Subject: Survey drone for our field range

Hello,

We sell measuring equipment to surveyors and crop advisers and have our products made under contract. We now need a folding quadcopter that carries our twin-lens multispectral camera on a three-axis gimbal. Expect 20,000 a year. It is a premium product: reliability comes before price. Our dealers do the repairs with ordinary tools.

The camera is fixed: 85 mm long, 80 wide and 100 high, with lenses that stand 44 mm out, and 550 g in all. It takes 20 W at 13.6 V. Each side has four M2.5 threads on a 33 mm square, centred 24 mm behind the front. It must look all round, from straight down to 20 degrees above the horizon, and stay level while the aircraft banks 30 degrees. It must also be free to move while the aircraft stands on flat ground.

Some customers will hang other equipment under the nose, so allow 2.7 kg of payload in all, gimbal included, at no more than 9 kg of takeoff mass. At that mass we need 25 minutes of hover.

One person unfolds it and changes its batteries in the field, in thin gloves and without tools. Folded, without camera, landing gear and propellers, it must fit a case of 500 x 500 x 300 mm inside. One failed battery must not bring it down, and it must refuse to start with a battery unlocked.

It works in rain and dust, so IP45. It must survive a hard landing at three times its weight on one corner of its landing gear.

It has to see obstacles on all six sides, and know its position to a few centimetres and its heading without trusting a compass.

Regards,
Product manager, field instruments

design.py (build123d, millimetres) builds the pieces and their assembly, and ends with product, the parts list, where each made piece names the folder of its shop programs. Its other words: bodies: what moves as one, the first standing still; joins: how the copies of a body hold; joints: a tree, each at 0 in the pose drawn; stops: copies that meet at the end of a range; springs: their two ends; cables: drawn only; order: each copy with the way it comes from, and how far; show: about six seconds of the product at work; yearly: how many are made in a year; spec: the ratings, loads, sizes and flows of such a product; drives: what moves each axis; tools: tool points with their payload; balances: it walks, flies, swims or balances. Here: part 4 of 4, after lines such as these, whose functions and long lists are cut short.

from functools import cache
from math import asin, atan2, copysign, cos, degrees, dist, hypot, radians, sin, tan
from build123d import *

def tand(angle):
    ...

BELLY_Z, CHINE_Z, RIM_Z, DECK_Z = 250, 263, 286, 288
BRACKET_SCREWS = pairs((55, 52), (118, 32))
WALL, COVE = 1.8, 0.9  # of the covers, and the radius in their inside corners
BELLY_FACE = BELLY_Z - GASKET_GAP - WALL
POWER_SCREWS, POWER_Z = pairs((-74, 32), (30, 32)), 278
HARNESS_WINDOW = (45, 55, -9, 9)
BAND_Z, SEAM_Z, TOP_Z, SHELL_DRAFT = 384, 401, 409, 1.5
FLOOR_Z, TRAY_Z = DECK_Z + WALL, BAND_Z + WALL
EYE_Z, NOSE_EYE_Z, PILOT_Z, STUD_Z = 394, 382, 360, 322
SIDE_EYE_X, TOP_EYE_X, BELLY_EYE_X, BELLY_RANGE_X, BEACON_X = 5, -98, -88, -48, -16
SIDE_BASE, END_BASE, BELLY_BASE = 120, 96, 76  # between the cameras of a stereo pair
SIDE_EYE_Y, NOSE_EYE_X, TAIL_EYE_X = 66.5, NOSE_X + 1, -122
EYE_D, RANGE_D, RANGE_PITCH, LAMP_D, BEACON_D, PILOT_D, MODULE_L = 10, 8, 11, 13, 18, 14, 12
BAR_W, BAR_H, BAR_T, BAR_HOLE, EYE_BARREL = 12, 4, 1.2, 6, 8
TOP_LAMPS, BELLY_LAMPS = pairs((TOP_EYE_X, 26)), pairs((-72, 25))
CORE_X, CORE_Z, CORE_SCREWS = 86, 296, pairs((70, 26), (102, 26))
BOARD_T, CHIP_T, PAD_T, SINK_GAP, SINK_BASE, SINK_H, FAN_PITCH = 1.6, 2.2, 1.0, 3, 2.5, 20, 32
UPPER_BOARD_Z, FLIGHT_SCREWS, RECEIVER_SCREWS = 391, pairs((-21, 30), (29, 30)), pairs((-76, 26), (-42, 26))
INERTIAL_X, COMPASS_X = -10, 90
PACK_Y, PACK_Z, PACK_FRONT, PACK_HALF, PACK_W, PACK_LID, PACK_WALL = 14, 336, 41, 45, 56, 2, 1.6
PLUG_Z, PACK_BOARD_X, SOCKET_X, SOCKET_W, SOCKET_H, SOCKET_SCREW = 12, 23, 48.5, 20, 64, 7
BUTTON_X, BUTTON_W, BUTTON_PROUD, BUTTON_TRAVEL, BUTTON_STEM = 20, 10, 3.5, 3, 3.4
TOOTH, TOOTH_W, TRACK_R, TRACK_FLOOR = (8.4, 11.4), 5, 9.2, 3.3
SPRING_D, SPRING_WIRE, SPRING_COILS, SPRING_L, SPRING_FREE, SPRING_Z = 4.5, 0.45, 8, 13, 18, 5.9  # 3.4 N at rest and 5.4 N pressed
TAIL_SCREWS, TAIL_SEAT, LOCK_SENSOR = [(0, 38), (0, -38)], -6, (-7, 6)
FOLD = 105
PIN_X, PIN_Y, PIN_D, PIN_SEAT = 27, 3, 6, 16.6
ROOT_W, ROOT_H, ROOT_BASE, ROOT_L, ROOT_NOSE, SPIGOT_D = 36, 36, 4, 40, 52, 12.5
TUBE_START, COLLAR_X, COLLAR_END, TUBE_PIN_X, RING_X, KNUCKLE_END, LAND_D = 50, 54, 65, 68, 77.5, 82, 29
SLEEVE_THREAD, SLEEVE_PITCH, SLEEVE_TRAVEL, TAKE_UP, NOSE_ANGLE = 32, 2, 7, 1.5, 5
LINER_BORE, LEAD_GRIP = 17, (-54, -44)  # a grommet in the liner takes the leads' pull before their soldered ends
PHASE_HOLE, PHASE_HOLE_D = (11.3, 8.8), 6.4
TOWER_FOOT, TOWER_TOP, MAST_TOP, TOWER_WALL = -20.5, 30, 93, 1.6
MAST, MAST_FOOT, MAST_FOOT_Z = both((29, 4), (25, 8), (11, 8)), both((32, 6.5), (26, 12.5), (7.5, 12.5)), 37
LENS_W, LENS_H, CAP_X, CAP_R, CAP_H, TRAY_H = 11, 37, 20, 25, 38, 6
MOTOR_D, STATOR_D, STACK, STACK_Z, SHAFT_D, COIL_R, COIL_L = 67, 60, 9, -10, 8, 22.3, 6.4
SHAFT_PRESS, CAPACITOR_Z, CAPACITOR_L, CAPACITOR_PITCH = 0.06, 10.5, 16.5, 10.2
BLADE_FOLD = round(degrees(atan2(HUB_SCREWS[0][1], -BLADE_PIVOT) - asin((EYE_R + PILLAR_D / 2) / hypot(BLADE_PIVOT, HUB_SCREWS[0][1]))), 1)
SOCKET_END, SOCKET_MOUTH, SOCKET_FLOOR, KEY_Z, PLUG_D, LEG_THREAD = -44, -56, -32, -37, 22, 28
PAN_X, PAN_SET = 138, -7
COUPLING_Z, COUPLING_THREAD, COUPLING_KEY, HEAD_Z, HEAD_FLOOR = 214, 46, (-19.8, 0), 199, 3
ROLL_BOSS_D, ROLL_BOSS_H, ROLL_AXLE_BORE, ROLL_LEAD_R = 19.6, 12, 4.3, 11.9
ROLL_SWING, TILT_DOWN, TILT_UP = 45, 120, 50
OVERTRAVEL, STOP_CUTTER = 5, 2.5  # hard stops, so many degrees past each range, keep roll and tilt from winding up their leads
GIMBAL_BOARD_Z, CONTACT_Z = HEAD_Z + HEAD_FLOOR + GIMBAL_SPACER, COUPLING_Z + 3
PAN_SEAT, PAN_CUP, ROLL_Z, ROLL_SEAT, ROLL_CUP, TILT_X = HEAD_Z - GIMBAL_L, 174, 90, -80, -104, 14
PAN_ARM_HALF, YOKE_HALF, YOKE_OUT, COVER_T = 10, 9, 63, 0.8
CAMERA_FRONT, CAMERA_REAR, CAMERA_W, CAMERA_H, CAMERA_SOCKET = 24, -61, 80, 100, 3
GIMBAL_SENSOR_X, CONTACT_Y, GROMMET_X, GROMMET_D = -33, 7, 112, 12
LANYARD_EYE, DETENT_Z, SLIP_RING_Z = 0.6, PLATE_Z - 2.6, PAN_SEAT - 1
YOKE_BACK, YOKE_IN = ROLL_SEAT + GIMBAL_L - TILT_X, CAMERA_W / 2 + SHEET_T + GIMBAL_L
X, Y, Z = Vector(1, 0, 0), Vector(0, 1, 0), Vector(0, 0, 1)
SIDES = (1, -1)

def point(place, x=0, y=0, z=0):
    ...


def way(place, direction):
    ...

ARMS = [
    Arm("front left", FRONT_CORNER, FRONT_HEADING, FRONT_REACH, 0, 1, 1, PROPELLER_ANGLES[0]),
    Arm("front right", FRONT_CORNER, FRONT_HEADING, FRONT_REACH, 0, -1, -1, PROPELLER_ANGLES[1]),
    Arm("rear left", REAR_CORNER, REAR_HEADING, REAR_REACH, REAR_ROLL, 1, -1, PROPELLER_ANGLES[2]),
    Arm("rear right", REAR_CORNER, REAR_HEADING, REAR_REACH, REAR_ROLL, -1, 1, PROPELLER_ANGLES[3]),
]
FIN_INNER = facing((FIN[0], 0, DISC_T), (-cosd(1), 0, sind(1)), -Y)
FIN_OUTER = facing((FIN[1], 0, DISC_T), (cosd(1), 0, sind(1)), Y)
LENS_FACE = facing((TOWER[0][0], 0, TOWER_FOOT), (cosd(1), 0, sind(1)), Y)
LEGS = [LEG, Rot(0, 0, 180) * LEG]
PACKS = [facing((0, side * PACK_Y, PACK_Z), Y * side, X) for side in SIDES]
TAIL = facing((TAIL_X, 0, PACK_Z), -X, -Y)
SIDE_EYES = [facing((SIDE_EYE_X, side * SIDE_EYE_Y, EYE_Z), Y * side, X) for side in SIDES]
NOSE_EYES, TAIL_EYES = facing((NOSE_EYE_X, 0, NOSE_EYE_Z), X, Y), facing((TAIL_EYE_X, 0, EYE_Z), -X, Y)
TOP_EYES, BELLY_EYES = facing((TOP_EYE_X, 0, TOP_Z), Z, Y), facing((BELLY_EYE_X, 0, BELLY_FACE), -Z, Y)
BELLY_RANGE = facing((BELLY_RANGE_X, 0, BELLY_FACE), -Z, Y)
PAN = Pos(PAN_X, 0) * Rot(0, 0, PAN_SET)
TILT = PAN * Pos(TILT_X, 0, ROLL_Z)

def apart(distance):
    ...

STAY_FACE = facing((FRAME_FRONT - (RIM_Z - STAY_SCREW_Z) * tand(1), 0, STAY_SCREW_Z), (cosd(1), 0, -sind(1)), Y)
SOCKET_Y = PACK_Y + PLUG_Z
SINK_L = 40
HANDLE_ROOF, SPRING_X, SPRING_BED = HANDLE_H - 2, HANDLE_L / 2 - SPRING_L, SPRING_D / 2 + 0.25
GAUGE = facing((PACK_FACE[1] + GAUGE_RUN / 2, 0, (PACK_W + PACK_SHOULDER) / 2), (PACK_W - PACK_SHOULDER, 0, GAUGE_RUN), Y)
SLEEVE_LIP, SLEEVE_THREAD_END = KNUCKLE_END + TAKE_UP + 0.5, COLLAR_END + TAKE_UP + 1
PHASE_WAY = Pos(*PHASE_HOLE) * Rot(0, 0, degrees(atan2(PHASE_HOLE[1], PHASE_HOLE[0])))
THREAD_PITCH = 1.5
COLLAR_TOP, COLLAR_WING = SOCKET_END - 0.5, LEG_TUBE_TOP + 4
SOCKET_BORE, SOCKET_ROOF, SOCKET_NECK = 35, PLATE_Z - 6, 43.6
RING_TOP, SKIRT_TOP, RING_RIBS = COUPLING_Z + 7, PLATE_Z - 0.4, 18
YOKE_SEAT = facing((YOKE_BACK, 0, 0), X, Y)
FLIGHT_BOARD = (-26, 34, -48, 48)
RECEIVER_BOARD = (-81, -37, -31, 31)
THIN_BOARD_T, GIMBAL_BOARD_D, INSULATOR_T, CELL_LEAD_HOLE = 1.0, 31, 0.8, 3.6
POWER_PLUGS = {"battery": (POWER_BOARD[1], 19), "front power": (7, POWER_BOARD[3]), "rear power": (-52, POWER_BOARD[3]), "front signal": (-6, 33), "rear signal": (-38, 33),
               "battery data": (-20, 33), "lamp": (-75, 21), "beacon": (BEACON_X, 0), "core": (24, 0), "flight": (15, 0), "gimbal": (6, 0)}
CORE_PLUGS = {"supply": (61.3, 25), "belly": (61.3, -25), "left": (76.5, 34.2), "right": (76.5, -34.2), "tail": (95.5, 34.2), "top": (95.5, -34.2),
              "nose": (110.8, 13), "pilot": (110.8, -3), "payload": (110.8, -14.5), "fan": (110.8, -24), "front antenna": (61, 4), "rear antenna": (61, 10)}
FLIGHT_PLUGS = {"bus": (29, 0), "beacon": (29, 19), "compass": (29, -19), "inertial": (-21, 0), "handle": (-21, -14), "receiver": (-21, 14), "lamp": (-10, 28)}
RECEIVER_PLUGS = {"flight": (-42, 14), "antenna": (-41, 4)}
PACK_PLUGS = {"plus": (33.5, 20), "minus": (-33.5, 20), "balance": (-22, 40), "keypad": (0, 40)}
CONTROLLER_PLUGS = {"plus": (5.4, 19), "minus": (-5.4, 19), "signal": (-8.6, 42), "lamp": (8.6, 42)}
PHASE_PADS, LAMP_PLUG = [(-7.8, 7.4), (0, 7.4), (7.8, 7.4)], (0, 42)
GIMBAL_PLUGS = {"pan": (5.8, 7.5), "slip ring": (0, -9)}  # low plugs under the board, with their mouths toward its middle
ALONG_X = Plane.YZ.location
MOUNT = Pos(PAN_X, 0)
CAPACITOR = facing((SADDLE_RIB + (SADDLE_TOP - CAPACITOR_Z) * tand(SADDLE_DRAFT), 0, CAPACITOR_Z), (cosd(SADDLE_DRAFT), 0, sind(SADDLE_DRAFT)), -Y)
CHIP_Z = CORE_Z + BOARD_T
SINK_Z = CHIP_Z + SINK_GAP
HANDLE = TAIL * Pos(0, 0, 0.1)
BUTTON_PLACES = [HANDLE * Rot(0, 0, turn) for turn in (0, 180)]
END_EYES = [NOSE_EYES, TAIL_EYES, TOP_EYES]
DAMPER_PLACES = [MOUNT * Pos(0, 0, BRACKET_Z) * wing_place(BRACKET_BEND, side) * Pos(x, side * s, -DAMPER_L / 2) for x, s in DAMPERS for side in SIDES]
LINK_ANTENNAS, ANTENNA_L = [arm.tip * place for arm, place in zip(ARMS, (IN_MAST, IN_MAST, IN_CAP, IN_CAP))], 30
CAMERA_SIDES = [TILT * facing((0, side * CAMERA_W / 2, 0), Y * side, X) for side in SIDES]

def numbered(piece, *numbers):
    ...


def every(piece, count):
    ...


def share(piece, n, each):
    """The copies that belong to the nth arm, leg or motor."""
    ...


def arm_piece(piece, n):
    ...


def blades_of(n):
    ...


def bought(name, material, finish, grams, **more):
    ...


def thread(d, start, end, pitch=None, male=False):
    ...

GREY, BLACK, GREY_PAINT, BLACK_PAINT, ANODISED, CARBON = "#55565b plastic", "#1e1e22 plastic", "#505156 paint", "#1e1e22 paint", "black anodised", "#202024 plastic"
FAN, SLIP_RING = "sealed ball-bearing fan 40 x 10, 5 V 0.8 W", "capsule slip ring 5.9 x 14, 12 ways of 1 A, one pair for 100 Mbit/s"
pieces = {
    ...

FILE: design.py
    "Thermal pad": bought("thermal pad 21 x 21 x 1", "silicone", "grey rubber", 1),
    "Slip ring case": bought(SLIP_RING, "stainless steel 304", "stainless steel", 1.2), "Slip ring core": bought(SLIP_RING, "PBT and gold-plated brass", BLACK, 0.6),
    "Ring detent": bought("press-in ball plunger 4 x 5, ball 3, stroke 0.8, 2.5 to 6 N", "stainless steel 304", "stainless steel", 0.3),
    "Safety lanyard": bought("stainless wire rope lanyard 1 x 50, with two M2.5 eyes, 500 N", "stainless steel 304", "blackened steel", 0.7, flexible=True),
    "Fan frame": bought(FAN, "PBT-GF30", BLACK, 8), "Fan rotor": bought(FAN, "PBT-GF30", "dark grey plastic", 6),
    "Inertial module": bought("dual inertial unit with barometers, weighted case 36 x 16 x 16, 5 V", "aluminium", "aluminium", 35),
    "Compass module": bought("dual magnetometer module 14 x 14, I2C, 5 V", "ABS", BLACK, 1),
    "Inertial pad": bought("adhesive foam pad 36 x 16 x 4", "foam", "black rubber", 0.4),
    "Stereo camera": bought("stereo camera module 12 x 12, sealed window, one MIPI lane", "ABS and glass", "#101014 plastic", 2.5),
    "Camera seal": bought("closed-cell foam sleeve 11.2 x 8 x 4", "foam", "black rubber", 0.05),
    "Range sensor": bought("infrared range sensor module 22 x 10, 8 m, I2C", "ABS and glass", "#14101e plastic", 3),
    "Pilot camera": bought("pilot camera module 19 x 19, 145 degrees", "ABS and glass", "#101014 plastic", 8),
    "Auxiliary lamp": bought("LED lamp module 13, 5 V 1 W", "PC", "white plastic", 2),
    "Beacon": bought("LED strobe module 18, 5 V 1 W", "PC", "white plastic", 4),
    "Handle sensor": bought("Hall switch module 8 x 5, 5 V", "ABS", BLACK, 0.5),
    "Link antenna": bought("adhesive flexible antenna 2.4 and 5.8 GHz, 30 x 6", "polyimide", "copper", 0.2),
    "Satellite antenna": bought("helical GNSS antenna element 38 x 26", "ceramic and laminate", "white plastic", 16),
    "Grommet": bought("split rubber grommet for a 12 hole in a 2 mm wall, bore 4.2", "rubber", "black rubber", 0.8),
    "Arm grommet": bought("split stepped rubber sleeve grommet 13 and 8.7, bore 7, 12 long", "rubber", "black rubber", 0.7),
    "Tube grommet": bought("split rubber strain-relief plug 17.5 x 10, for a 6.4 bundle", "rubber", "black rubber", 2.3),
    "Phase grommet": bought("silicone sleeve grommet 6.9 x 5 x 3", "silicone", "black rubber", 0.06),
    "Yoke grommet": bought("silicone sleeve grommet 6.3 x 4.8 x 2.5", "silicone", "black rubber", 0.03),
    "Cup grommet": bought("silicone sleeve grommet 18.3 x 16 x 3", "silicone", "black rubber", 0.2),
    "Vent mesh": bought("adhesive water-repellent vent mesh 58 x 15", "PET", BLACK, 0.2),
    "Louvre mesh": bought("adhesive water-repellent vent mesh 60 x 38", "PET", BLACK, 0.4),
    "Screw seal": {"bought": "ORING 2.4x0.6"},
    "Socket seal": bought("adhesive closed-cell foam tape 12 x 3", "foam", "black rubber", 0.8),
    "Bearing spacer": bought("ground bearing spacer 8 x 10 x 8, in lengths graded by 0.01", "steel", "steel", 1.7),
    "Bus capacitor": bought("hybrid polymer radial capacitor 180 uF 63 V, 10 x 16.5, 10 mOhm, 4.9 A of ripple at 125 C", "aluminium", BLACK, 2.1),
}
pieces["Arm knuckle"]["threads"] = [thread(SLEEVE_THREAD, (COLLAR_END, 0, 0), (COLLAR_X, 0, 0), SLEEVE_PITCH, male=True)]
pieces["Lock sleeve"]["threads"] = [thread(SLEEVE_THREAD, (COLLAR_X, 0, 0), (SLEEVE_THREAD_END, 0, 0), SLEEVE_PITCH)]
pieces["Leg socket"]["threads"] = [thread(LEG_THREAD, (0, 0, SOCKET_MOUTH), (0, 0, SOCKET_END - 3), THREAD_PITCH, male=True)]
pieces["Leg collar"]["threads"] = [thread(LEG_THREAD, (0, 0, COLLAR_TOP), (0, 0, SOCKET_MOUTH), THREAD_PITCH)]
pieces["Gimbal socket"]["threads"] = [thread(COUPLING_THREAD, (0, 0, COUPLING_Z), (0, 0, RING_TOP), THREAD_PITCH, male=True)]
pieces["Twist ring"]["threads"] = [thread(COUPLING_THREAD, (0, 0, RING_TOP), (0, 0, COUPLING_Z), THREAD_PITCH)]

bodies, joins, joints, stops, drives = {"frame": ["Centre frame-1"]}, [], [], [], []


def joint(name, kind, on, moves, place, axis=Z, **more):
    joints.append({"name": name, "type": kind, "on": on, "moves": moves, "at": place.position, "axis": way(place, axis), **more})


def put(names, direction=None, travel=30):
    names = [names] if isinstance(names, str) else names
    return {"put": names} if direction is None else {"put": names, "from": direction, "travel": travel}


def group(name, steps, direction, travel):
    """Built aside, then fitted as one."""
    return [{"group": name, "steps": steps}, put("@" + name, direction, travel)]


# ---- Arms, rotors and blades
stowed, arm_steps, propeller_steps = {}, [], []
UNSCREWED, OFF_THREAD = (360 * travel / SLEEVE_PITCH for travel in (SLEEVE_TRAVEL, COLLAR_END - ROOT_NOSE + 1))
for n, arm in reversed(list(enumerate(ARMS, 1))):
    limb, sleeve, rotor, fold = (f"{arm.name} {word}" for word in ("arm", "sleeve", "rotor", "fold"))
    tube, housing, lens = (arm_piece(piece, n) for piece in ("arm tube", "antenna housing", "lamp lens"))
    root, knuckle, mount, base, bell, shaft, hub = (f"{piece}-{n}" for piece in ("Arm root", "Arm knuckle", "Motor mount", "Motor base", "Motor bell", "Motor shaft", "Propeller hub"))
    outer, inner, bushes = share("Bearing outer ring", n, 2), share("Bearing inner ring", n, 2), share("Hinge bush", n, 2)
    shims, disc_springs, capacitors, antenna = share("Friction washer", n, 2), share("Hinge spring washer", n, 2), share("Bus capacitor", n, 2), f"Link antenna-{n}"
    satellite = [f"{piece}-{n - 2}" for piece in ("Antenna tray", "Satellite antenna", "Antenna cap") if n > 2]
    bodies[limb] = [knuckle, tube, housing, lens, mount, base, antenna, *outer, *bushes, *capacitors, *satellite,
                    *[f"{piece}-{n}" for piece in ("Friction ring", "Tube pin", "Tube liner", "Tube grommet", "Clamp cap", "Controller pad", "Speed controller", "Lamp board",
                                                   "Phase grommet", "Stator")],
                    *[c for piece, each in (("Clamp screw", 4), ("Motor screw", 4), ("Controller screw", 2), ("Lamp screw", 2), ("Housing screw", 2)) for c in share(piece, n, each)]]
    bodies[sleeve] = [f"Lock sleeve-{n}"]
    bodies[rotor] = [bell, shaft, hub, *inner, *[f"{piece}-{n}" for piece in ("Magnet ring", "Bearing spacer", "Shaft washer", "Shaft screw", "Hub plate")],
                     *share("Hub screw", n, 2), *share("Blade screw", n, 2)]
    joins += [[tube, knuckle, "glue"], [f"Tube pin-{n}", knuckle, "press"], [f"Tube liner-{n}", tube, "glue"], [f"Clamp cap-{n}", tube, "clamp"],
              [lens, housing, "glue"], [antenna, satellite[-1] if satellite else housing, "glue"],
              [f"Stator-{n}", base, "glue"], [f"Magnet ring-{n}", bell, "glue"], [shaft, bell, "press"], *[[bush, knuckle, "press"] for bush in bushes],
              *[[c, mount, "glue"] for c in capacitors], [f"Tube grommet-{n}", f"Tube liner-{n}", "press"], [f"Phase grommet-{n}", mount, "press"], *[[c, base, "press"] for c in outer],
              *[[c, shaft, "press"] for c in inner]]  # a push fit that the shaft screw clamps, here and on the idler
    if satellite:
        joins += [[satellite[0], other, "glue"] for other in (housing, *satellite[1:])]

    # The sleeve is freed and the blades are laid together before an arm folds; the rear arm goes first, up and forward.
    stowed[n] = {sleeve: UNSCREWED, rotor: 90 - arm.spin, f"{arm.name} blade 1": -80, f"{arm.name} blade 2": 80}
    rear_first = {**stowed[n + 2], f"{ARMS[n + 1].name} fold": FOLD} if n <= 2 else {}
    joint(fold, "hinge", "frame", limb, arm.root * Pos(PIN_X, PIN_Y), range=[0, FOLD], after={**rear_first, **stowed[n]}, holds_by=[f"Lock sleeve-{n}", root])
    # Three and a half turns take the sleeve off the nose. The O-ring drags on it all the way, so that it stays where it is left.
    joint(sleeve, "screw", limb, sleeve, arm.root * Pos(COLLAR_END, 0), X, pitch=SLEEVE_PITCH, range=[0, OFF_THREAD], comes_out=True, holds_by=[f"Friction ring-{n}", f"Lock sleeve-{n}"])
    joint(rotor, "hinge", limb, rotor, arm.motor * Pos(0, 0, STACK_Z))
    stops += [{"joint": fold, "at": end, "between": [knuckle, root]} for end in (0, FOLD)]
    # At 9 kg a rotor hovers on 22 N, 3000 rpm and 0.67 N m; the controller's current limit of 16 A gives 38 N at 3900 rpm.
    drives.append({"joint": rotor, "by": [f"Stator-{n}", f"Magnet ring-{n}"], "rated": 0.7, "peak": 1.15, "speed": 3900 * 6, "brake": False})
    for k, (blade, washer, wave) in enumerate(zip(blades_of(n), share("Blade washer", n, 2), share("Wave washer", n, 2)), 1):
        name = f"{arm.name} blade {k}"
        bodies[name] = [blade]
        bodies[rotor] += [washer, wave]
        joint(name, "hinge", rotor, name, arm.blades[k - 1], range=[-BLADE_FOLD, BLADE_FOLD], holds_by=[wave, blade])

    out, up, axis, pin = way(arm.root, X), way(arm.tip, Z), way(arm.motor, Z), way(arm.pin, Z)
    inward, outward = way(arm.motor * FIN_INNER, Z), way(arm.motor * FIN_OUTER, Z)
    antenna_step = put(antenna, -up, 40 if satellite else 110)
    # The tube is bonded and pinned on the bench, before the sleeve comes near it. The pod comes soldered and tested; its plugs go through tube, knuckle and root
    # into the open frame, and the split grommets close round the leads.
    arm_steps += [
        put(root, out), put(share("Root screw", n, 4), out, 80),
        *group(f"{arm.name} tube", [put(knuckle), put(tube, out, 50), put(f"Tube pin-{n}", way(arm.root, Z)), put(f"Tube liner-{n}", out, 60), put(f"Friction ring-{n}", out, arm.reach),
                                    *[put(c, pin * side) for pair in (bushes, shims, disc_springs) for c, side in zip(pair, SIDES)]], way(arm.root, Y), 40),
        put(f"Hinge pin-{n}", pin, 40), put(f"Hinge washer-{n}", -pin), put(f"Hinge screw-{n}", -pin), put(f"Lock sleeve-{n}", out, arm.reach), put(f"Tube grommet-{n}", out, 60),
        {"group": f"{arm.name} bell", "steps": [put(bell), put(shaft, axis), put(f"Magnet ring-{n}", axis)]},
        {"group": f"{arm.name} motor", "steps": [put(base), put(f"Phase grommet-{n}", axis), put([outer[0], inner[0]], axis), put(f"Bearing spacer-{n}", -axis),
                                                 put([outer[1], inner[1]], -axis), put(f"Stator-{n}", -axis), put(f"@{arm.name} bell", -axis),
                                                 put(f"Shaft washer-{n}", axis), put(f"Shaft screw-{n}", axis)]},
        *group(f"{arm.name} pod", [put(mount), put(f"@{arm.name} motor", -axis), put(share("Motor screw", n, 4), axis, 60), put(f"Controller pad-{n}", axis, 60),
                                   put(f"Speed controller-{n}", way(arm.motor * FIN_INNER, Y), 60), put(share("Controller screw", n, 2), inward, 12),
                                   *[put(c, way(arm.motor * CAPACITOR, -Y), 50) for c in capacitors], put(f"Lamp board-{n}", outward), put(share("Lamp screw", n, 2), outward)], -up, 50),
        put(f"Clamp cap-{n}", up), put(share("Clamp screw", n, 4), up),
        *group(f"{arm.name} antenna", [put(housing), put(lens, way(arm.tip * LENS_FACE, -Y), 45), *[antenna_step] * (not satellite)], up, 60),
        put(share("Housing screw", n, 2), up, 20), put(f"Arm grommet-{n}", -out, 13)]
    if satellite:
        arm_steps += [*[put(c, up, 45) for c in satellite[:2]], *group(f"{arm.name} cap", [put(satellite[2]), antenna_step], up, 45)]
    propeller_steps += [
        *group(f"{arm.name} propeller", [put(hub), put(share("Blade washer", n, 2), -axis), put(blades_of(n), -axis), put(share("Wave washer", n, 2), -axis),
                                         put(f"Hub plate-{n}", -axis), put(share("Blade screw", n, 2), -axis)], -axis, 30),
        put(share("Hub screw", n, 2), -axis)]

# ---- Legs
leg_steps = []
for n, (leg, side) in enumerate(zip(LEGS, SIDES), 1):
    tee, skid, tube, plug, caps = f"Skid tee-{n}", f"Skid tube-{n}", f"Leg tube-{n}", f"Leg plug-{n}", share("Skid cap", n, 2)
    up, ahead = way(leg, Z), way(leg, X)
    joins += [[skid, tee, "glue"], [tube, tee, "glue"], [plug, tube, "glue"], [f"Leg key-{n}", f"Leg socket-{n}", "press"], *[[cap, skid, "press"] for cap in caps]]
    leg_steps += [
        *group(f"leg socket {n}", [put(f"Leg socket-{n}"), put(f"Leg key-{n}", ahead, 50)], Y * side, 30), put(share("Leg socket screw", n, 4), Y * side),
        *group(f"leg {n}", [put(tube), put(plug, up)], -up, 30), put(f"Leg collar-{n}", -up, 250),
        *group(f"skid {n}", [put(tee), put(skid, ahead, 200), put(caps[0], ahead), put(caps[1], -ahead)], -up, 30)]

# ---- Batteries, their handle and its two buttons
bodies["handle"] = ["Battery handle-1", "Handle plate-1", "Handle magnet-1", *every("Button spring", 2)]
PRESSED, springs = {"button 1": BUTTON_TRAVEL, "button 2": BUTTON_TRAVEL}, []
# Once out of their notches the teeth ride on the track, so the handle shuts without the buttons, and clicks home.
joint("battery handle", "hinge", "frame", "handle", HANDLE, range=[0, 90], after=PRESSED, holds_by=["Button-1", "Tail cover-1"])
stops += [{"joint": "battery handle", "at": end, "between": ["Button-1", "Tail cover-1"]} for end in (0, 90)]
for n, (name, place) in enumerate(zip(PRESSED, BUTTON_PLACES), 1):
    bodies[name] = [f"Button-{n}"]
    joint(name, "slide", "handle", name, place * Pos(BUTTON_X, 0, SPRING_Z), -X, range=[0, BUTTON_TRAVEL])
    stops += [{"joint": name, "at": end, "between": [f"Button-{n}", "Handle plate-1"]} for end in (0, BUTTON_TRAVEL)]
    springs.append({"copy": f"Button spring-{n}", "from": ["handle", point(place, SPRING_X, 0, SPRING_Z)], "to": [name, point(place, SPRING_X + SPRING_L, 0, SPRING_Z)]})
joins += [["Handle insert-1", "Tail cover-1", "press"],  # knurled and melted in
          ["Handle plate-1", "Battery handle-1", "weld"],  # ultrasonic
          ["Handle magnet-1", "Battery handle-1", "glue"], ["Handle sensor-1", "Tail cover-1", "glue"]]
battery_steps = []
for n, (pack, name) in enumerate(zip(PACKS, ("left battery", "right battery")), 1):
    case, lid, cells, guard, plug, keypad = bodies[name] = [f"{piece}-{n}" for piece in ("Battery case", "Battery lid", "Cell stack", "Battery board", "Battery plug", "Battery keypad")]
    foams = share("Cell pad", n, 2)
    bodies[name] += foams
    joint(name, "slide", "frame", name, pack, -X, range=[0, 170], comes_out=True, after={**PRESSED, "battery handle": 90})
    joins += [[case, lid, "weld"],  # ultrasonic
              [cells, lid, "glue"], *[[foam, cells, "glue"] for foam in foams], [guard, lid, "glue"], [plug, guard, "solder"], [keypad, case, "glue"]]
    out = way(pack, Z)
    battery_steps += [{"group": f"{name} board", "steps": [put(guard), put(plug, X)]},
                      *group(name, [put(lid), put(cells, out), put(foams, out, 60), put(f"@{name} board", out, 60), put(case, out, 60), put(keypad, out)], -X, 180)]

# ---- Sensors and lamps, bonded behind their windows; a stereo bar hangs on the range sensor at its middle, or in the belly on a post
STEREO_BARS = [*every("Side stereo bar", 2), *every("End stereo bar", 3), "Belly stereo bar-1"]
sensor_steps = []
for n, (strip, place, cover) in enumerate(zip(STEREO_BARS, [*SIDE_EYES, *END_EYES, BELLY_EYES], [*["Upper shell-1"] * 4, "Top cover-1", "Belly cover-1"]), 1):
    modules = share("Stereo camera", n, 2) + numbered("Range sensor", n) * (place is not BELLY_EYES)
    seals = share("Camera seal", n, 2)
    joins += [*[[module, strip, "glue"] for module in modules], *[[seal, module, "glue"] for seal, module in zip(seals, modules)], [strip if place is BELLY_EYES else modules[2], cover, "glue"]]
    sensor_steps.append(group(f"stereo pair {n}", [put(strip), put(modules, way(place, Z)), put(seals, way(place, Z))], way(place, -Z), 16))
sensor_steps[2][1] = {"put": ["@stereo pair 3"], "path": [-20 * X, 40 * Z]}
TOP_FITTINGS, BELLY_FITTINGS = [*every("Auxiliary lamp", 2), "Beacon-1", "Compass module-1"], [*share("Auxiliary lamp", 2, 2), "Beacon-2", "Range sensor-6"]
joins += [*[[c, "Top cover-1", "glue"] for c in TOP_FITTINGS], *[[c, "Belly cover-1", "glue"] for c in BELLY_FITTINGS], *[[c, "Top cover-1", "press"] for c in every("Port cover", 2)],
          *[[c, "Upper shell-1", "glue"] for c in (*every("Camera bezel", 2), *every("Vent mesh", 2), "Pilot camera-1", "Inertial pad-1")], ["Inertial module-1", "Inertial pad-1", "glue"],
          ["Grommet-1", "Centre frame-1", "snap"], ["Grommet-2", "Hanging plate-1", "snap"], *[[c, "Centre frame-1", "press"] for c in every("Arm grommet", 4)],
          *[[f"{seal}-{n}", f"Battery socket-{n}", "glue"] for seal in ("Socket seal", "Plug seal") for n in (1, 2)],
          ["Louvre mesh-1", "Upper shell-1", "glue"], ["Processor-1", "Core board-1", "solder"],
          ["Thermal pad-1", "Heat sink-1", "glue"]]  # it clings by its own tack
# These seams are held by their screws; "glue" is a bead of peelable sealant
joins += [["Deck-1", "Centre frame-1", "glue"], ["Upper shell-1", "Deck-1", "glue"], ["Tail cover-1", "Upper shell-1", "glue"]]

# ---- Gimbal
bodies["pan arm"] = ["Pan arm-1", "Pan arm cover-1", "Bearing outer ring-10", "Gimbal rotor-1", "Slip ring case-1", "Gimbal stator-2", *every("Joint cap", 2),
                     *share("Gimbal screw", 2, 4), *share("Gimbal screw", 3, 4)]
bodies["yoke"] = ["Roll yoke-1", "Yoke cover-1", "Yoke grommet-1", "Cup grommet-1", "Gimbal rotor-2", "Gimbal stator-3", "Idler housing-1", "Bearing outer ring-9",
                  "Roll axle-1", "Bearing inner ring-10", *share("Joint cap", 2, 2), *share("Gimbal screw", 2, 12)]
bodies["camera"] = ["Camera-1", "Gimbal sensor-1", "Gimbal rotor-3", "Idler axle-1", "Tilt stop pin-1", "Axle screw-1", "Shaft washer-5", "Bearing inner ring-9",
                    *every("Camera lens", 2), *every("Tilt flange", 2), *every("Flange screw", 8), *every("Camera screw", 8)]
joint("pan", "hinge", "frame", "pan arm", PAN * Pos(0, 0, PAN_SEAT), range=[-320 - PAN_SET, 320 - PAN_SET])
joint("roll", "hinge", "pan arm", "yoke", TILT * YOKE_SEAT, range=[-ROLL_SWING, ROLL_SWING])
joint("tilt", "hinge", "yoke", "camera", TILT, -Y, range=[-TILT_DOWN, TILT_UP])
stops += [{"joint": "roll", "at": side * (ROLL_SWING + OVERTRAVEL), "between": ["Roll axle-1", "Pan arm-1"]} for side in SIDES]
stops += [{"joint": "tilt", "at": end, "between": ["Tilt stop pin-1", "Idler housing-1"]} for end in (-TILT_DOWN - OVERTRAVEL, TILT_UP + OVERTRAVEL)]
# A direct drive of this size gives 0.06 N m for good; the camera's imbalance asks about half of that.
drives += [{"joint": name, "by": [f"Gimbal stator-{n}", f"Gimbal rotor-{n}"], "rated": 0.06, "peak": 0.12, "speed": 90, "brake": False} for n, name in enumerate(("pan", "roll", "tilt"), 1)]
joins += [*[[ball, plate, "snap"] for ball in every("Damper ball", 4) for plate in ("Nose bracket-1", "Hanging plate-1")],
          *[[cap, owner, "glue"] for cap, owner in zip(every("Joint cap", 4), ["Pan arm-1"] * 2 + ["Roll yoke-1"] * 2)],  # caps and covers peel off for service
          ["Pan arm cover-1", "Pan arm-1", "glue"], ["Yoke cover-1", "Roll yoke-1", "glue"], ["Gimbal sensor-1", "Camera-1", "glue"], ["Head key-1", "Gimbal head-1", "press"],
          ["Socket contacts-1", "Gimbal socket-1", "glue"], ["Head contacts-1", "Gimbal board-1", "solder"],
          ["Slip ring case-1", "Gimbal rotor-1", "glue"], ["Slip ring core-1", "Gimbal board-1", "glue"], *[[c, "Gimbal socket-1", "press"] for c in every("Ring detent", 2)],
          ["Yoke grommet-1", "Roll yoke-1", "press"], ["Cup grommet-1", "Roll yoke-1", "press"], ["Bearing outer ring-10", "Pan arm-1", "press"],
          ["Roll axle-1", "Gimbal rotor-2", "glue"], ["Bearing inner ring-10", "Roll axle-1", "glue"],  # retaining compound; the axle centres the motor before its screws are tightened
          ["Bearing outer ring-9", "Idler housing-1", "press"], ["Bearing inner ring-9", "Idler axle-1", "press"], ["Tilt stop pin-1", "Idler axle-1", "press"]]
AHEAD, LEFT = way(PAN, X), way(PAN, Y)

gimbal_steps = [
    put("Nose bracket-1", -Z), put(every("Bracket screw", 2), -Z), put(every("Nose stay", 2), X), put(every("Stay screw", 2), Z), put(share("Stay screw", 2, 2), way(STAY_FACE, Z)),
    *[put(ball, way(place, -Z)) for ball, place in zip(every("Damper ball", 4), DAMPER_PLACES)],
    *group("hanging socket", [put("Gimbal socket-1"), put("Ring detent-1", X), put("Ring detent-2", -X), put("Socket contacts-1", -Z), put("Hanging plate-1", Z), put("Grommet-2", Z),
                              put(every("Safety lanyard", 2), Z), put(every("Gimbal socket screw", 4), Z)], -Z, 40),
    put(share("Bracket screw", 2, 2), -Z),
    {"group": "idler", "steps": [put("Idler housing-1"), put(["Bearing outer ring-9", "Bearing inner ring-9"], -LEFT),
                                 *group("pinned axle", [put("Idler axle-1"), put("Tilt stop pin-1", LEFT)], -LEFT, 30), put("Shaft washer-5", LEFT),
                                 put("Axle screw-1", LEFT), put("Tilt flange-1", -LEFT), put(every("Flange screw", 4), -LEFT)]},
    {"group": "tilt drive", "steps": [put(["Gimbal stator-3", "Gimbal rotor-3"]), put("Tilt flange-2", LEFT), put(share("Flange screw", 2, 4), LEFT)]},
    {"group": "camera unit", "steps": [put("Camera-1"), put(every("Camera lens", 2), AHEAD), put("Gimbal sensor-1", -LEFT), put("@idler", LEFT), put(every("Camera screw", 4), LEFT),
                                       put("@tilt drive", -LEFT), put(share("Camera screw", 2, 4), -LEFT)]},
    {"group": "gimbal arms", "steps": [put("Pan arm-1"), put(["Bearing outer ring-10", "Bearing inner ring-10"], -AHEAD),
                                       *group("roll drive", [put(["Gimbal stator-2", "Gimbal rotor-2"]), put("Roll axle-1", -AHEAD)], AHEAD, 30), put(share("Gimbal screw", 3, 4), -AHEAD),
                                       *group("lined yoke", [put("Roll yoke-1"), put("Yoke grommet-1", -AHEAD), put("Cup grommet-1", -LEFT)], AHEAD, 30),
                                       put(share("Gimbal screw", 6, 4), AHEAD)]},
    *group("gimbal", [put("Gimbal head-1"), put("Head key-1", Z), put(["Gimbal stator-1", "Gimbal rotor-1"], -Z), put(every("Gimbal screw", 4), Z),
                      put(["Slip ring case-1", "Slip ring core-1"], Z, 40), put(every("Gimbal board spacer", 2), Z),
                      *group("head board", [put("Gimbal board-1"), put("Head contacts-1", Z)], Z, 30), put(every("Gimbal board screw", 2), Z),
                      put("Twist ring-1", -Z, 50), put("@gimbal arms", -Z), put(share("Gimbal screw", 2, 4), -Z), put("@camera unit", AHEAD, 100),
                      put(share("Gimbal screw", 4, 4), LEFT), put(share("Gimbal screw", 5, 4), -LEFT),
                      put("Pan arm cover-1", LEFT), {"put": ["Yoke cover-1"], "path": [45 * Z, 170 * AHEAD]},  # covers and caps close once the leads are laid and plugged
                      put("Joint cap-1", -Z, 15), put("Joint cap-2", -AHEAD), put("Joint cap-3", LEFT), put("Joint cap-4", -LEFT)], -Z, 30)]

order = [
    put("Centre frame-1"), put("Grommet-1", -Z), *arm_steps,
    *group("deck", [put("Deck-1"), put("Power board-1", -Z), put(every("Power board screw", 4), -Z), put(every("Battery socket", 2), Z),
                    put(every("Battery socket screw", 4), -Z), put(every("Socket seal", 2), Z, 70)], Z, 40),
    put(every("Deck screw", 10), Z), put("Upper shell-1", Z, 80), put(every("Nose screw", 2) + every("Shell screw", 5), Z, 130),
    put(every("Plug seal", 2), -X), put("Louvre mesh-1", -X, 16), put(every("Vent mesh", 2), Z), put("Inertial pad-1", Z, 120), put("Inertial module-1", Z, 120),
    *group("core", [put("Core board-1"), put("Processor-1", Z)], Z, 120), put(every("Heat sink spacer", 4), Z, 120),
    *group("cooler", [put("Heat sink-1"), put("Thermal pad-1", -Z), put(["Fan frame-1", "Fan rotor-1"], Z), put(every("Fan screw", 4), Z)], Z, 120),
    put(every("Heat sink screw", 4), Z, 120), put("Pilot camera-1", -X, 16), put(every("Camera bezel", 2), X),
    *[step for steps in sensor_steps[:4] for step in steps],
    put(["Flight controller-1", "Satellite receiver-1"], Z), put(every("Upper board screw", 8), Z),
    *group("tail", [put("Tail cover-1"), put("Handle insert-1", -X), put("Handle sensor-1", X)], -X, 30),
    put(every("Tail screw", 2), -X), *propeller_steps, *leg_steps, *gimbal_steps,
    put("Top gasket-1", Z), sensor_steps[4][0],  # lid and belly close once all leads are plugged in
    *group("lid", [put("Top cover-1"), put(TOP_FITTINGS, -Z), sensor_steps[4][1], put(every("Port cover", 2), Z)], Z, 30),
    put(every("Screw seal", 8), Z), put(every("Top cover screw", 8), Z), sensor_steps[5][0],
    *group("belly", [put("Belly cover-1"), put(BELLY_FITTINGS, Z), sensor_steps[5][1], put("Belly gasket-1", Z)], -Z, 30), put(every("Belly screw", 6), -Z),
    *battery_steps,
    *group("handle", [put("Battery handle-1"), put("Handle magnet-1", X), put(every("Button spring", 2), X), put(every("Button", 2), X), put("Handle plate-1", X)], -X, 20),
    put("Handle screw-1", -X)]

# ---- Harness
# Bus, 46.2 to 52.8 V, 20 A in hover and 56 A at most: both packs, through their own 60 A fuses and switches, 12 AWG pairs and the power board's ideal diodes.
#   A pack that is switched on fills the bus capacitors through 5 ohms before its discharge switch closes.
#   A pack fits its rails one way only; it lies the other way up on the other side, and the two sockets are wired to match.
#   While the aircraft is armed, which needs both packs at one voltage, a switched path past each diode returns the rotors' braking current, 10 A a pack, to the cells.
# 13.6 V, 4 A, from the power board: the camera, 1.5 A, and three gimbal motors, 0.8 A each at their peak (gimbal supply lead, three spring pins a pole;
#   past the pan axis four ways of the slip ring a pole). 12 V, from each speed controller: its gate driver and tip lamp.
# 5 V, 5 A, from the power board: core board with fan, stereo pairs, range sensors and pilot camera (core lead); belly lamps and beacon;
#   flight controller with receiver, inertial module, compass, handle sensor, top lamps and beacon (flight lead).
# Each rotor motor: three phase wires from the speed controller in its mount, whose shunt holds them to 16 A. The controller draws 14 A at most through
#   an 18 AWG pair behind a 20 A fuse and has two bus capacitors across its pads; no brake, no encoder.
# Three CAN buses, each ended twice: the rotors' (flight controller and speed controllers only), the aircraft's (flight controller, packs, core board)
#   and the payload's (core board, gimbal board, gimbal motors with their own drivers and encoders, gimbal sensor, camera).
# Coaxial cables join the link antennas to the core board and the satellite antennas to the receiver.
# There is no wired stop: a stick command stops the motors, and they don't arm while the handle sensor finds the battery handle open.
cables = []
RED_WIRE, BLACK_WIRE = "red rubber", "black rubber"


def on(body, place, *points):
    return [(body, point(place, *p)) for p in points]


def fixed(*points):
    return on("frame", Location(), *points)


def lead(d, knots, finish=BLACK_WIRE):
    """A cable from corner to corner, each rounded to a little over three diameters."""
    ways = [(b - a).normalized() for (_, a), (_, b) in zip(knots, knots[1:])]
    through = [[*knots[0], ways[0]]]
    for (body, corner), before, after in zip(knots[1:], ways, ways[1:]):
        reach = max(1, 3.25 * d * tand(before.get_angle(after) / 2))
        through += [[body, corner - before * reach, before], [body, corner + after * reach, after]]
    cables.append({"d": d, "finish": finish, "through": [*through, [*knots[-1], ways[-1]]]})


def plug_at(plugs, name, z, side=1):
    return Vector(plugs[name][0], side * plugs[name][1], z)


def under_power(name, z, side=1):
    """From a plug of the power board down to a height."""
    return fixed(plug_at(POWER_PLUGS, name, POWER_FACE, side), plug_at(POWER_PLUGS, name, z, side))


def down_to(plugs, name, z, side=1):
    """From a height down to a plug of the core board, the flight controller or the receiver."""
    return fixed(plug_at(plugs, name, z, side), plug_at(plugs, name, CHIP_Z if plugs is CORE_PLUGS else UPPER_FACE, side))


POWER_FACE, UPPER_FACE, WINDOW_X, GAP_X = POWER_Z - BOARD_T, UPPER_BOARD_Z + BOARD_T, sum(HARNESS_WINDOW[:2]) / 2, (FLIGHT_BOARD[0] + RECEIVER_BOARD[1]) / 2


def along_arm(arm, y, z):
    """Through the root, round the back of the hinge pin and out along the tube; folding draws 13 mm from the bight in the frame."""
    return on("frame", arm.root, (-25, y, z), (7, y, z), (17, y - 2.6, z)) + on(f"{arm.name} arm", arm.root, (40, y - 2.6, z), (70, y, z), (arm.reach + LEAD_GRIP[1], y, z))


UP_THE_TOWER = {"front": [(11, 2, MAST_FOOT_Z)], "rear": [(11, 2, 18), (CAP_X, 1.5, TOWER_TOP + 2.9), (CAP_X - 14, 0, TOWER_TOP + 2.9)]}
for arm, antenna in zip(ARMS, LINK_ANTENNAS):
    limb, side, end = f"{arm.name} arm", arm.side, arm.name.split()[0]
    controller, turn_x = arm.motor * FIN_INNER * Pos(0, 0, INSULATOR_T + BOARD_T), {"front": 68, "rear": -82}[end]
    for pole, k, finish in (("plus", 1, RED_WIRE), ("minus", -1, BLACK_WIRE)):
        mouth = plug_at(POWER_PLUGS, f"{end} power", POWER_FACE - 2.6, side) - X * 2.5 * k * side
        x, y = CONTROLLER_PLUGS[pole]
        lead(2.3, fixed(mouth, mouth + Y * 14.8 * side, (turn_x, side * (34 + 1.3 * k), 272)) + along_arm(arm, -1.6, 1.3 * k)
             + on(limb, controller, (x / 2, 22, 45), (x, y, 10), (x, y, 0)), finish)
        for middle, _ in apart(CAPACITOR_PITCH):
            lead(0.8, on(limb, arm.motor * CAPACITOR, (middle + 2.5 * k, 0, CAPACITOR_L), (middle + 2.5 * k, 0, CAPACITOR_L + 3 + k)) + on(limb, controller, (x, y - 1.6, 3.2), (x, y - 1.6, 0)), finish)
    x, y = CONTROLLER_PLUGS["signal"]
    lead(1.6, under_power(f"{end} signal", 265, side) + fixed((turn_x, side * 28, 265)) + along_arm(arm, 1.2, 1.8)
         + on(limb, controller, (-3, 27, 40), (-5, 27, 9.5), (x, y, 8), (x, y, 0)))
    port = plug_at(CORE_PLUGS, f"{end} antenna", CHIP_Z + 1.4, side)
    lead(1.1, fixed(port, (WINDOW_X + 3.5, port.Y * 0.7, port.Z), (WINDOW_X + 3.5, port.Y * 0.7, 263), (turn_x, side * 14, 263)) + along_arm(arm, 1.2, -1.8)
         + on(limb, arm.tip, (-30, 2, 1), (11, 2, 1), *UP_THE_TOWER[end]) + on(limb, antenna, (0, -ANTENNA_L / 2 - 3, 0.95), (0, 2 - ANTENNA_L / 2, 0.95)))
    if end == "rear":
        port = plug_at(RECEIVER_PLUGS, "antenna", UPPER_FACE + 1.4, side)
        lead(1.1, fixed(port, (GAP_X - 3, port.Y, port.Z), (GAP_X - 3, port.Y, 368), (WINDOW_X - 3, side * 7, 308), (WINDOW_X - 3, side * 7, 261.7), (turn_x, side * 12, 264.6))
             + along_arm(arm, 1.6, 0) + on(limb, arm.tip, (-30, 0, 6), (10, 0, 6), (10, 0, 18), (CAP_X - 3.7, 0, 25.5), (CAP_X - 3.7, 0, TOWER_TOP + TRAY_H - 1.8)))
    for (x, y), lane in zip(PHASE_PADS, (1.5, 0, -1.5)):
        coil, pad_at = COIL_R - hypot(*PHASE_HOLE), point(FIN_INNER, x, y, INSULATOR_T + BOARD_T)
        across = [pad_at - X * 4.4] * (x >= 0)
        lead(1.4, on(limb, arm.motor * PHASE_WAY, (coil, lane, -4.6), (0, lane, -4.6), (0, lane, pad_at.Z)) + on(limb, arm.motor, *across, pad_at), "copper")
    x, y = CONTROLLER_PLUGS["lamp"]
    lead(0.6, on(limb, controller, (x, y, 0), (x, y, 6.5), (13.1, y, 6.5), (13.1, y, -7)) + on(limb, arm.motor * FIN_OUTER, (-8, LAMP_PLUG[1], 2.4), (-2.5, LAMP_PLUG[1], 2.4)))

for side, pack, name in zip(SIDES, PACKS, ("left battery", "right battery")):
    for dx, dy, finish in ((-3.5, 3.6, RED_WIRE), (0, -3.6, BLACK_WIRE)):
        foot, mouth = Vector(SOCKET_X + dx, side * SOCKET_Y, DECK_Z), plug_at(POWER_PLUGS, "battery", POWER_FACE - 4.2, side) + Y * dy
        lead(3.1, fixed(foot, (foot.X, foot.Y, mouth.Z), mouth), finish)
    lead(1.4, under_power("battery data", 266.8, side) + fixed((SOCKET_X + 3.6, side * SOCKET_Y, 266.8), (SOCKET_X + 3.6, side * SOCKET_Y, DECK_Z)))
    guard = pack * Pos(PACK_BOARD_X, 0) * ALONG_X
    for pole, finish in (("plus", RED_WIRE), ("minus", BLACK_WIRE)):
        lead(3.1, on(name, guard, (*PACK_PLUGS[pole], -4), (*PACK_PLUGS[pole], 0)), finish)
    x, y = PACK_PLUGS["balance"]
    lead(0.9, on(name, guard, (x, y + 6.5, -4), (x, y + 6.5, 9), (x, y, 9), (x, y, BOARD_T)))
    x, y = PACK_PLUGS["keypad"]
    lead(0.3, on(name, pack, GAUGE.position, (GAUGE.position.X, x, y)) + on(name, guard, (x, y, BOARD_T)))
    lead(1.2, under_power("lamp", BELLY_FACE + WALL + 3, side))
    lead(1.2, fixed((TOP_EYE_X + LAMP_D / 2 + 1.5, side * TOP_LAMPS[0][1], TOP_Z - WALL - 2)) + down_to(FLIGHT_PLUGS, "lamp", TOP_Z - WALL - 2, side))

lead(1.2, under_power("beacon", BELLY_FACE + WALL + 3))
lead(1.2, fixed((BEACON_X + BEACON_D / 2 + 1.5, 0, TOP_Z - WALL - 2)) + down_to(FLIGHT_PLUGS, "beacon", TOP_Z - WALL - 2))
lead(2.4, under_power("core", 263) + fixed((WINDOW_X + 1.5, 0, 263), (WINDOW_X + 1.5, 0, 311)) + down_to(CORE_PLUGS, "supply", 311))
lead(2.4, under_power("flight", 260) + fixed((WINDOW_X - 2, 2.5, 260), (WINDOW_X - 2, 2.5, 404)) + down_to(FLIGHT_PLUGS, "bus", 404))
for d, y, finish in ((0.8, -2.5, RED_WIRE), (1.6, 0, BLACK_WIRE), (0.8, 2.5, BLACK_WIRE)):
    lead(d, [(body, at + Y * y) for body, at in down_to(FLIGHT_PLUGS, "receiver", 402)[::-1] + down_to(RECEIVER_PLUGS, "flight", 402)], finish)
lead(1.2, fixed((INERTIAL_X - 12, 0, FLOOR_Z + 20), (INERTIAL_X - 12, 0, 320), (GAP_X, 0, 335), (GAP_X, 0, 401)) + down_to(FLIGHT_PLUGS, "inertial", 401))
lead(1.2, on("frame", TAIL, (*LOCK_SENSOR, -TRACK_FLOOR - 3), (*LOCK_SENSOR, -25)) + fixed((GAP_X, -8, PACK_Z), (GAP_X, -8, 401)) + down_to(FLIGHT_PLUGS, "handle", 401))
lead(1.2, fixed((COMPASS_X - 7, 0, TOP_Z - WALL - 2)) + down_to(FLIGHT_PLUGS, "compass", TOP_Z - WALL - 2))
lead(1.2, fixed((CORE_X + SINK_L / 2, -FAN_PITCH / 2, SINK_Z + SINK_H + 2)) + down_to(CORE_PLUGS, "fan", SINK_Z + SINK_H + 2))
lead(1.2, fixed((NOSE_EYE_X - MODULE_L, 0, PILOT_Z)) + down_to(CORE_PLUGS, "pilot", PILOT_Z))

# Each stereo camera and each range sensor has its own lead to the core board; the three of one face share a plug there.
LINK_Z, EYE_BACK = -MODULE_L - 4.8, -MODULE_L - BAR_T
for place, base, name, between in ((SIDE_EYES[0], SIDE_BASE, "left", [(45, 47, 397)]), (SIDE_EYES[1], SIDE_BASE, "right", [(45, -47, 397)]), (NOSE_EYES, END_BASE, "nose", []),
                                   (TAIL_EYES, END_BASE, "tail", [(-103, 2, 388), (-94, 8, 372), (55, 8, 372)]), (TOP_EYES, END_BASE, "top", [(-90, -9, 376), (55, -9, 376)]),
                                   (BELLY_EYES, BELLY_BASE, "belly", [(BEACON_X, -4, 264), (WINDOW_X - 2, -2.5, 264), (WINDOW_X - 2, -2.5, 307), (58, -10, 307)])):
    onward = fixed(*between) + down_to(CORE_PLUGS, name, 307 if place is BELLY_EYES else 366)
    lead(1.2, on("frame", BELLY_RANGE if place is BELLY_EYES else place, (0, 0, -MODULE_L), (0, 0, LINK_Z)) + onward)
    for side in SIDES:
        start = on("frame", place, (side * base / 2, 0, EYE_BACK), (side * base / 2, 0, LINK_Z))
        beside = [(body, at + Vector(0.8, 0.8, 0) * side) for body, at in onward]
        over_plug = place in SIDE_EYES and side > 0
        lead(1.0, start + (beside[1:] if over_plug else on("frame", place, (side * 6, 0, LINK_Z)) + beside))

# The gimbal's two leads hang loose under the nose. Past the slip ring the leads go on through the hollow shafts of roll and tilt.
for d, y, start in ((2.4, 0.75, under_power("gimbal", 262) + fixed((35, -12, 262))),
                    (1.4, -1.2, down_to(CORE_PLUGS, "payload", 345)[::-1] + fixed((WINDOW_X + 1, -5, 345), (WINDOW_X + 1, -5, 264)))):
    lead(d, start + fixed((GROMMET_X, y, 264), (GROMMET_X, y, 237.5), (PAN_X, y, 240), (PAN_X, y, SOCKET_ROOF)))
PLUG_LANE, ARM_LANE, YOKE_LANE = GIMBAL_BOARD_Z - 1.4, (PAN_SEAT + PAN_CUP) / 2, -(YOKE_IN + YOKE_OUT) / 2
lead(1.2, on("frame", MOUNT, (*GIMBAL_PLUGS["pan"], PLUG_LANE), (GIMBAL_PLUGS["pan"][0], -1.5, PLUG_LANE), (GIMBAL_PLUGS["pan"][0], -1.5, HEAD_Z)))
lead(1.8, on("frame", MOUNT, (0, -1.95, PLUG_LANE), (*GIMBAL_PLUGS["slip ring"], PLUG_LANE)))


def down_pan_arm(y, x=0):
    return on("pan arm", PAN, (x, y, SLIP_RING_Z), (x, y, ARM_LANE - x), (-65.5, y, ARM_LANE - x), (ROLL_CUP + 7.3 + x, y, 139.5))


def round_yoke(z):
    return on("yoke", TILT, (YOKE_BACK + 4.7, 0, z), (YOKE_BACK + 4.7, -46.5, z), (YOKE_BACK + 18, YOKE_LANE, z))


lead(1.2, down_pan_arm(-1.4) + on("pan arm", PAN, (ROLL_CUP + 7.3, -1.4, ROLL_Z + ROLL_LEAD_R), (ROLL_SEAT, -1.4, ROLL_Z + ROLL_LEAD_R)))
lead(1.2, down_pan_arm(1.4) + on("pan arm", PAN, (ROLL_CUP + 7.3, 0, ROLL_Z + 1.3)) + round_yoke(1.3) + on("yoke", TILT, (-6, YOKE_LANE, 1.3), (-6, -YOKE_IN, 1.3)))
lead(1.4, down_pan_arm(0) + on("pan arm", PAN, (ROLL_CUP + 7.3, 0, ROLL_Z)) + round_yoke(0) + on("yoke", TILT, (0, YOKE_LANE, 0)) + on("camera", CAMERA_SIDES[1], (0, 0, -CAMERA_SOCKET)))
lead(0.8, down_pan_arm(0, 1.2) + on("pan arm", PAN, (ROLL_CUP + 8.5, 0, ROLL_Z - 1.2)) + round_yoke(-1.2) + on("yoke", TILT, (0, YOKE_LANE, -1.2))
     + on("camera", CAMERA_SIDES[1], (0, -1.2, 1.2), (GIMBAL_SENSOR_X + 8, -1.2, 1.2)))


def flying(turns, **gimbal):
    return {"move": {**{f"{arm.name} rotor": -360 * turns * arm.hand for arm in ARMS}, **gimbal}, "seconds": 1.2, "steady": True}


product = {
    "name": "Folding survey quadcopter with gimbal camera",
    "yearly": 20000,
    "pieces": pieces, "bodies": bodies, "joins": joins, "joints": joints, "stops": stops, "springs": springs, "drives": drives, "cables": cables, "order": order,
    "balances": True,
    # The greatest payload, gimbal included, hangs midway between the four screws under the nose: 9 kg then balance within 15 mm of the rotors' centre.
    "tools": [{"on": "Centre frame-1", "at": [(BRACKET_SCREWS[0][0] + BRACKET_SCREWS[2][0]) / 2, 0, BELLY_Z], "payload_kg": 2.7}],
    "show": [flying(4, pan=60, roll=25), flying(8, pan=120, roll=-25), flying(11, pan=170, roll=0), flying(15, pan=0, tilt=-90), flying(19, pan=-160, tilt=25), flying(22, pan=0, tilt=0)],
    "spec": {"grams": 7230, "volts": 52.8, "ip": 45, "hot": dict.fromkeys(every("Cell stack", 2), 40),  # 6300 g of aircraft and 930 g of gimbal and camera
             "loads": [{"joint": "battery handle", "newton_metres": 1.5}, {"on": "Motor mount-1", "newtons": 38, "way": Z, "at": ARMS[0].motor.position}]},
}
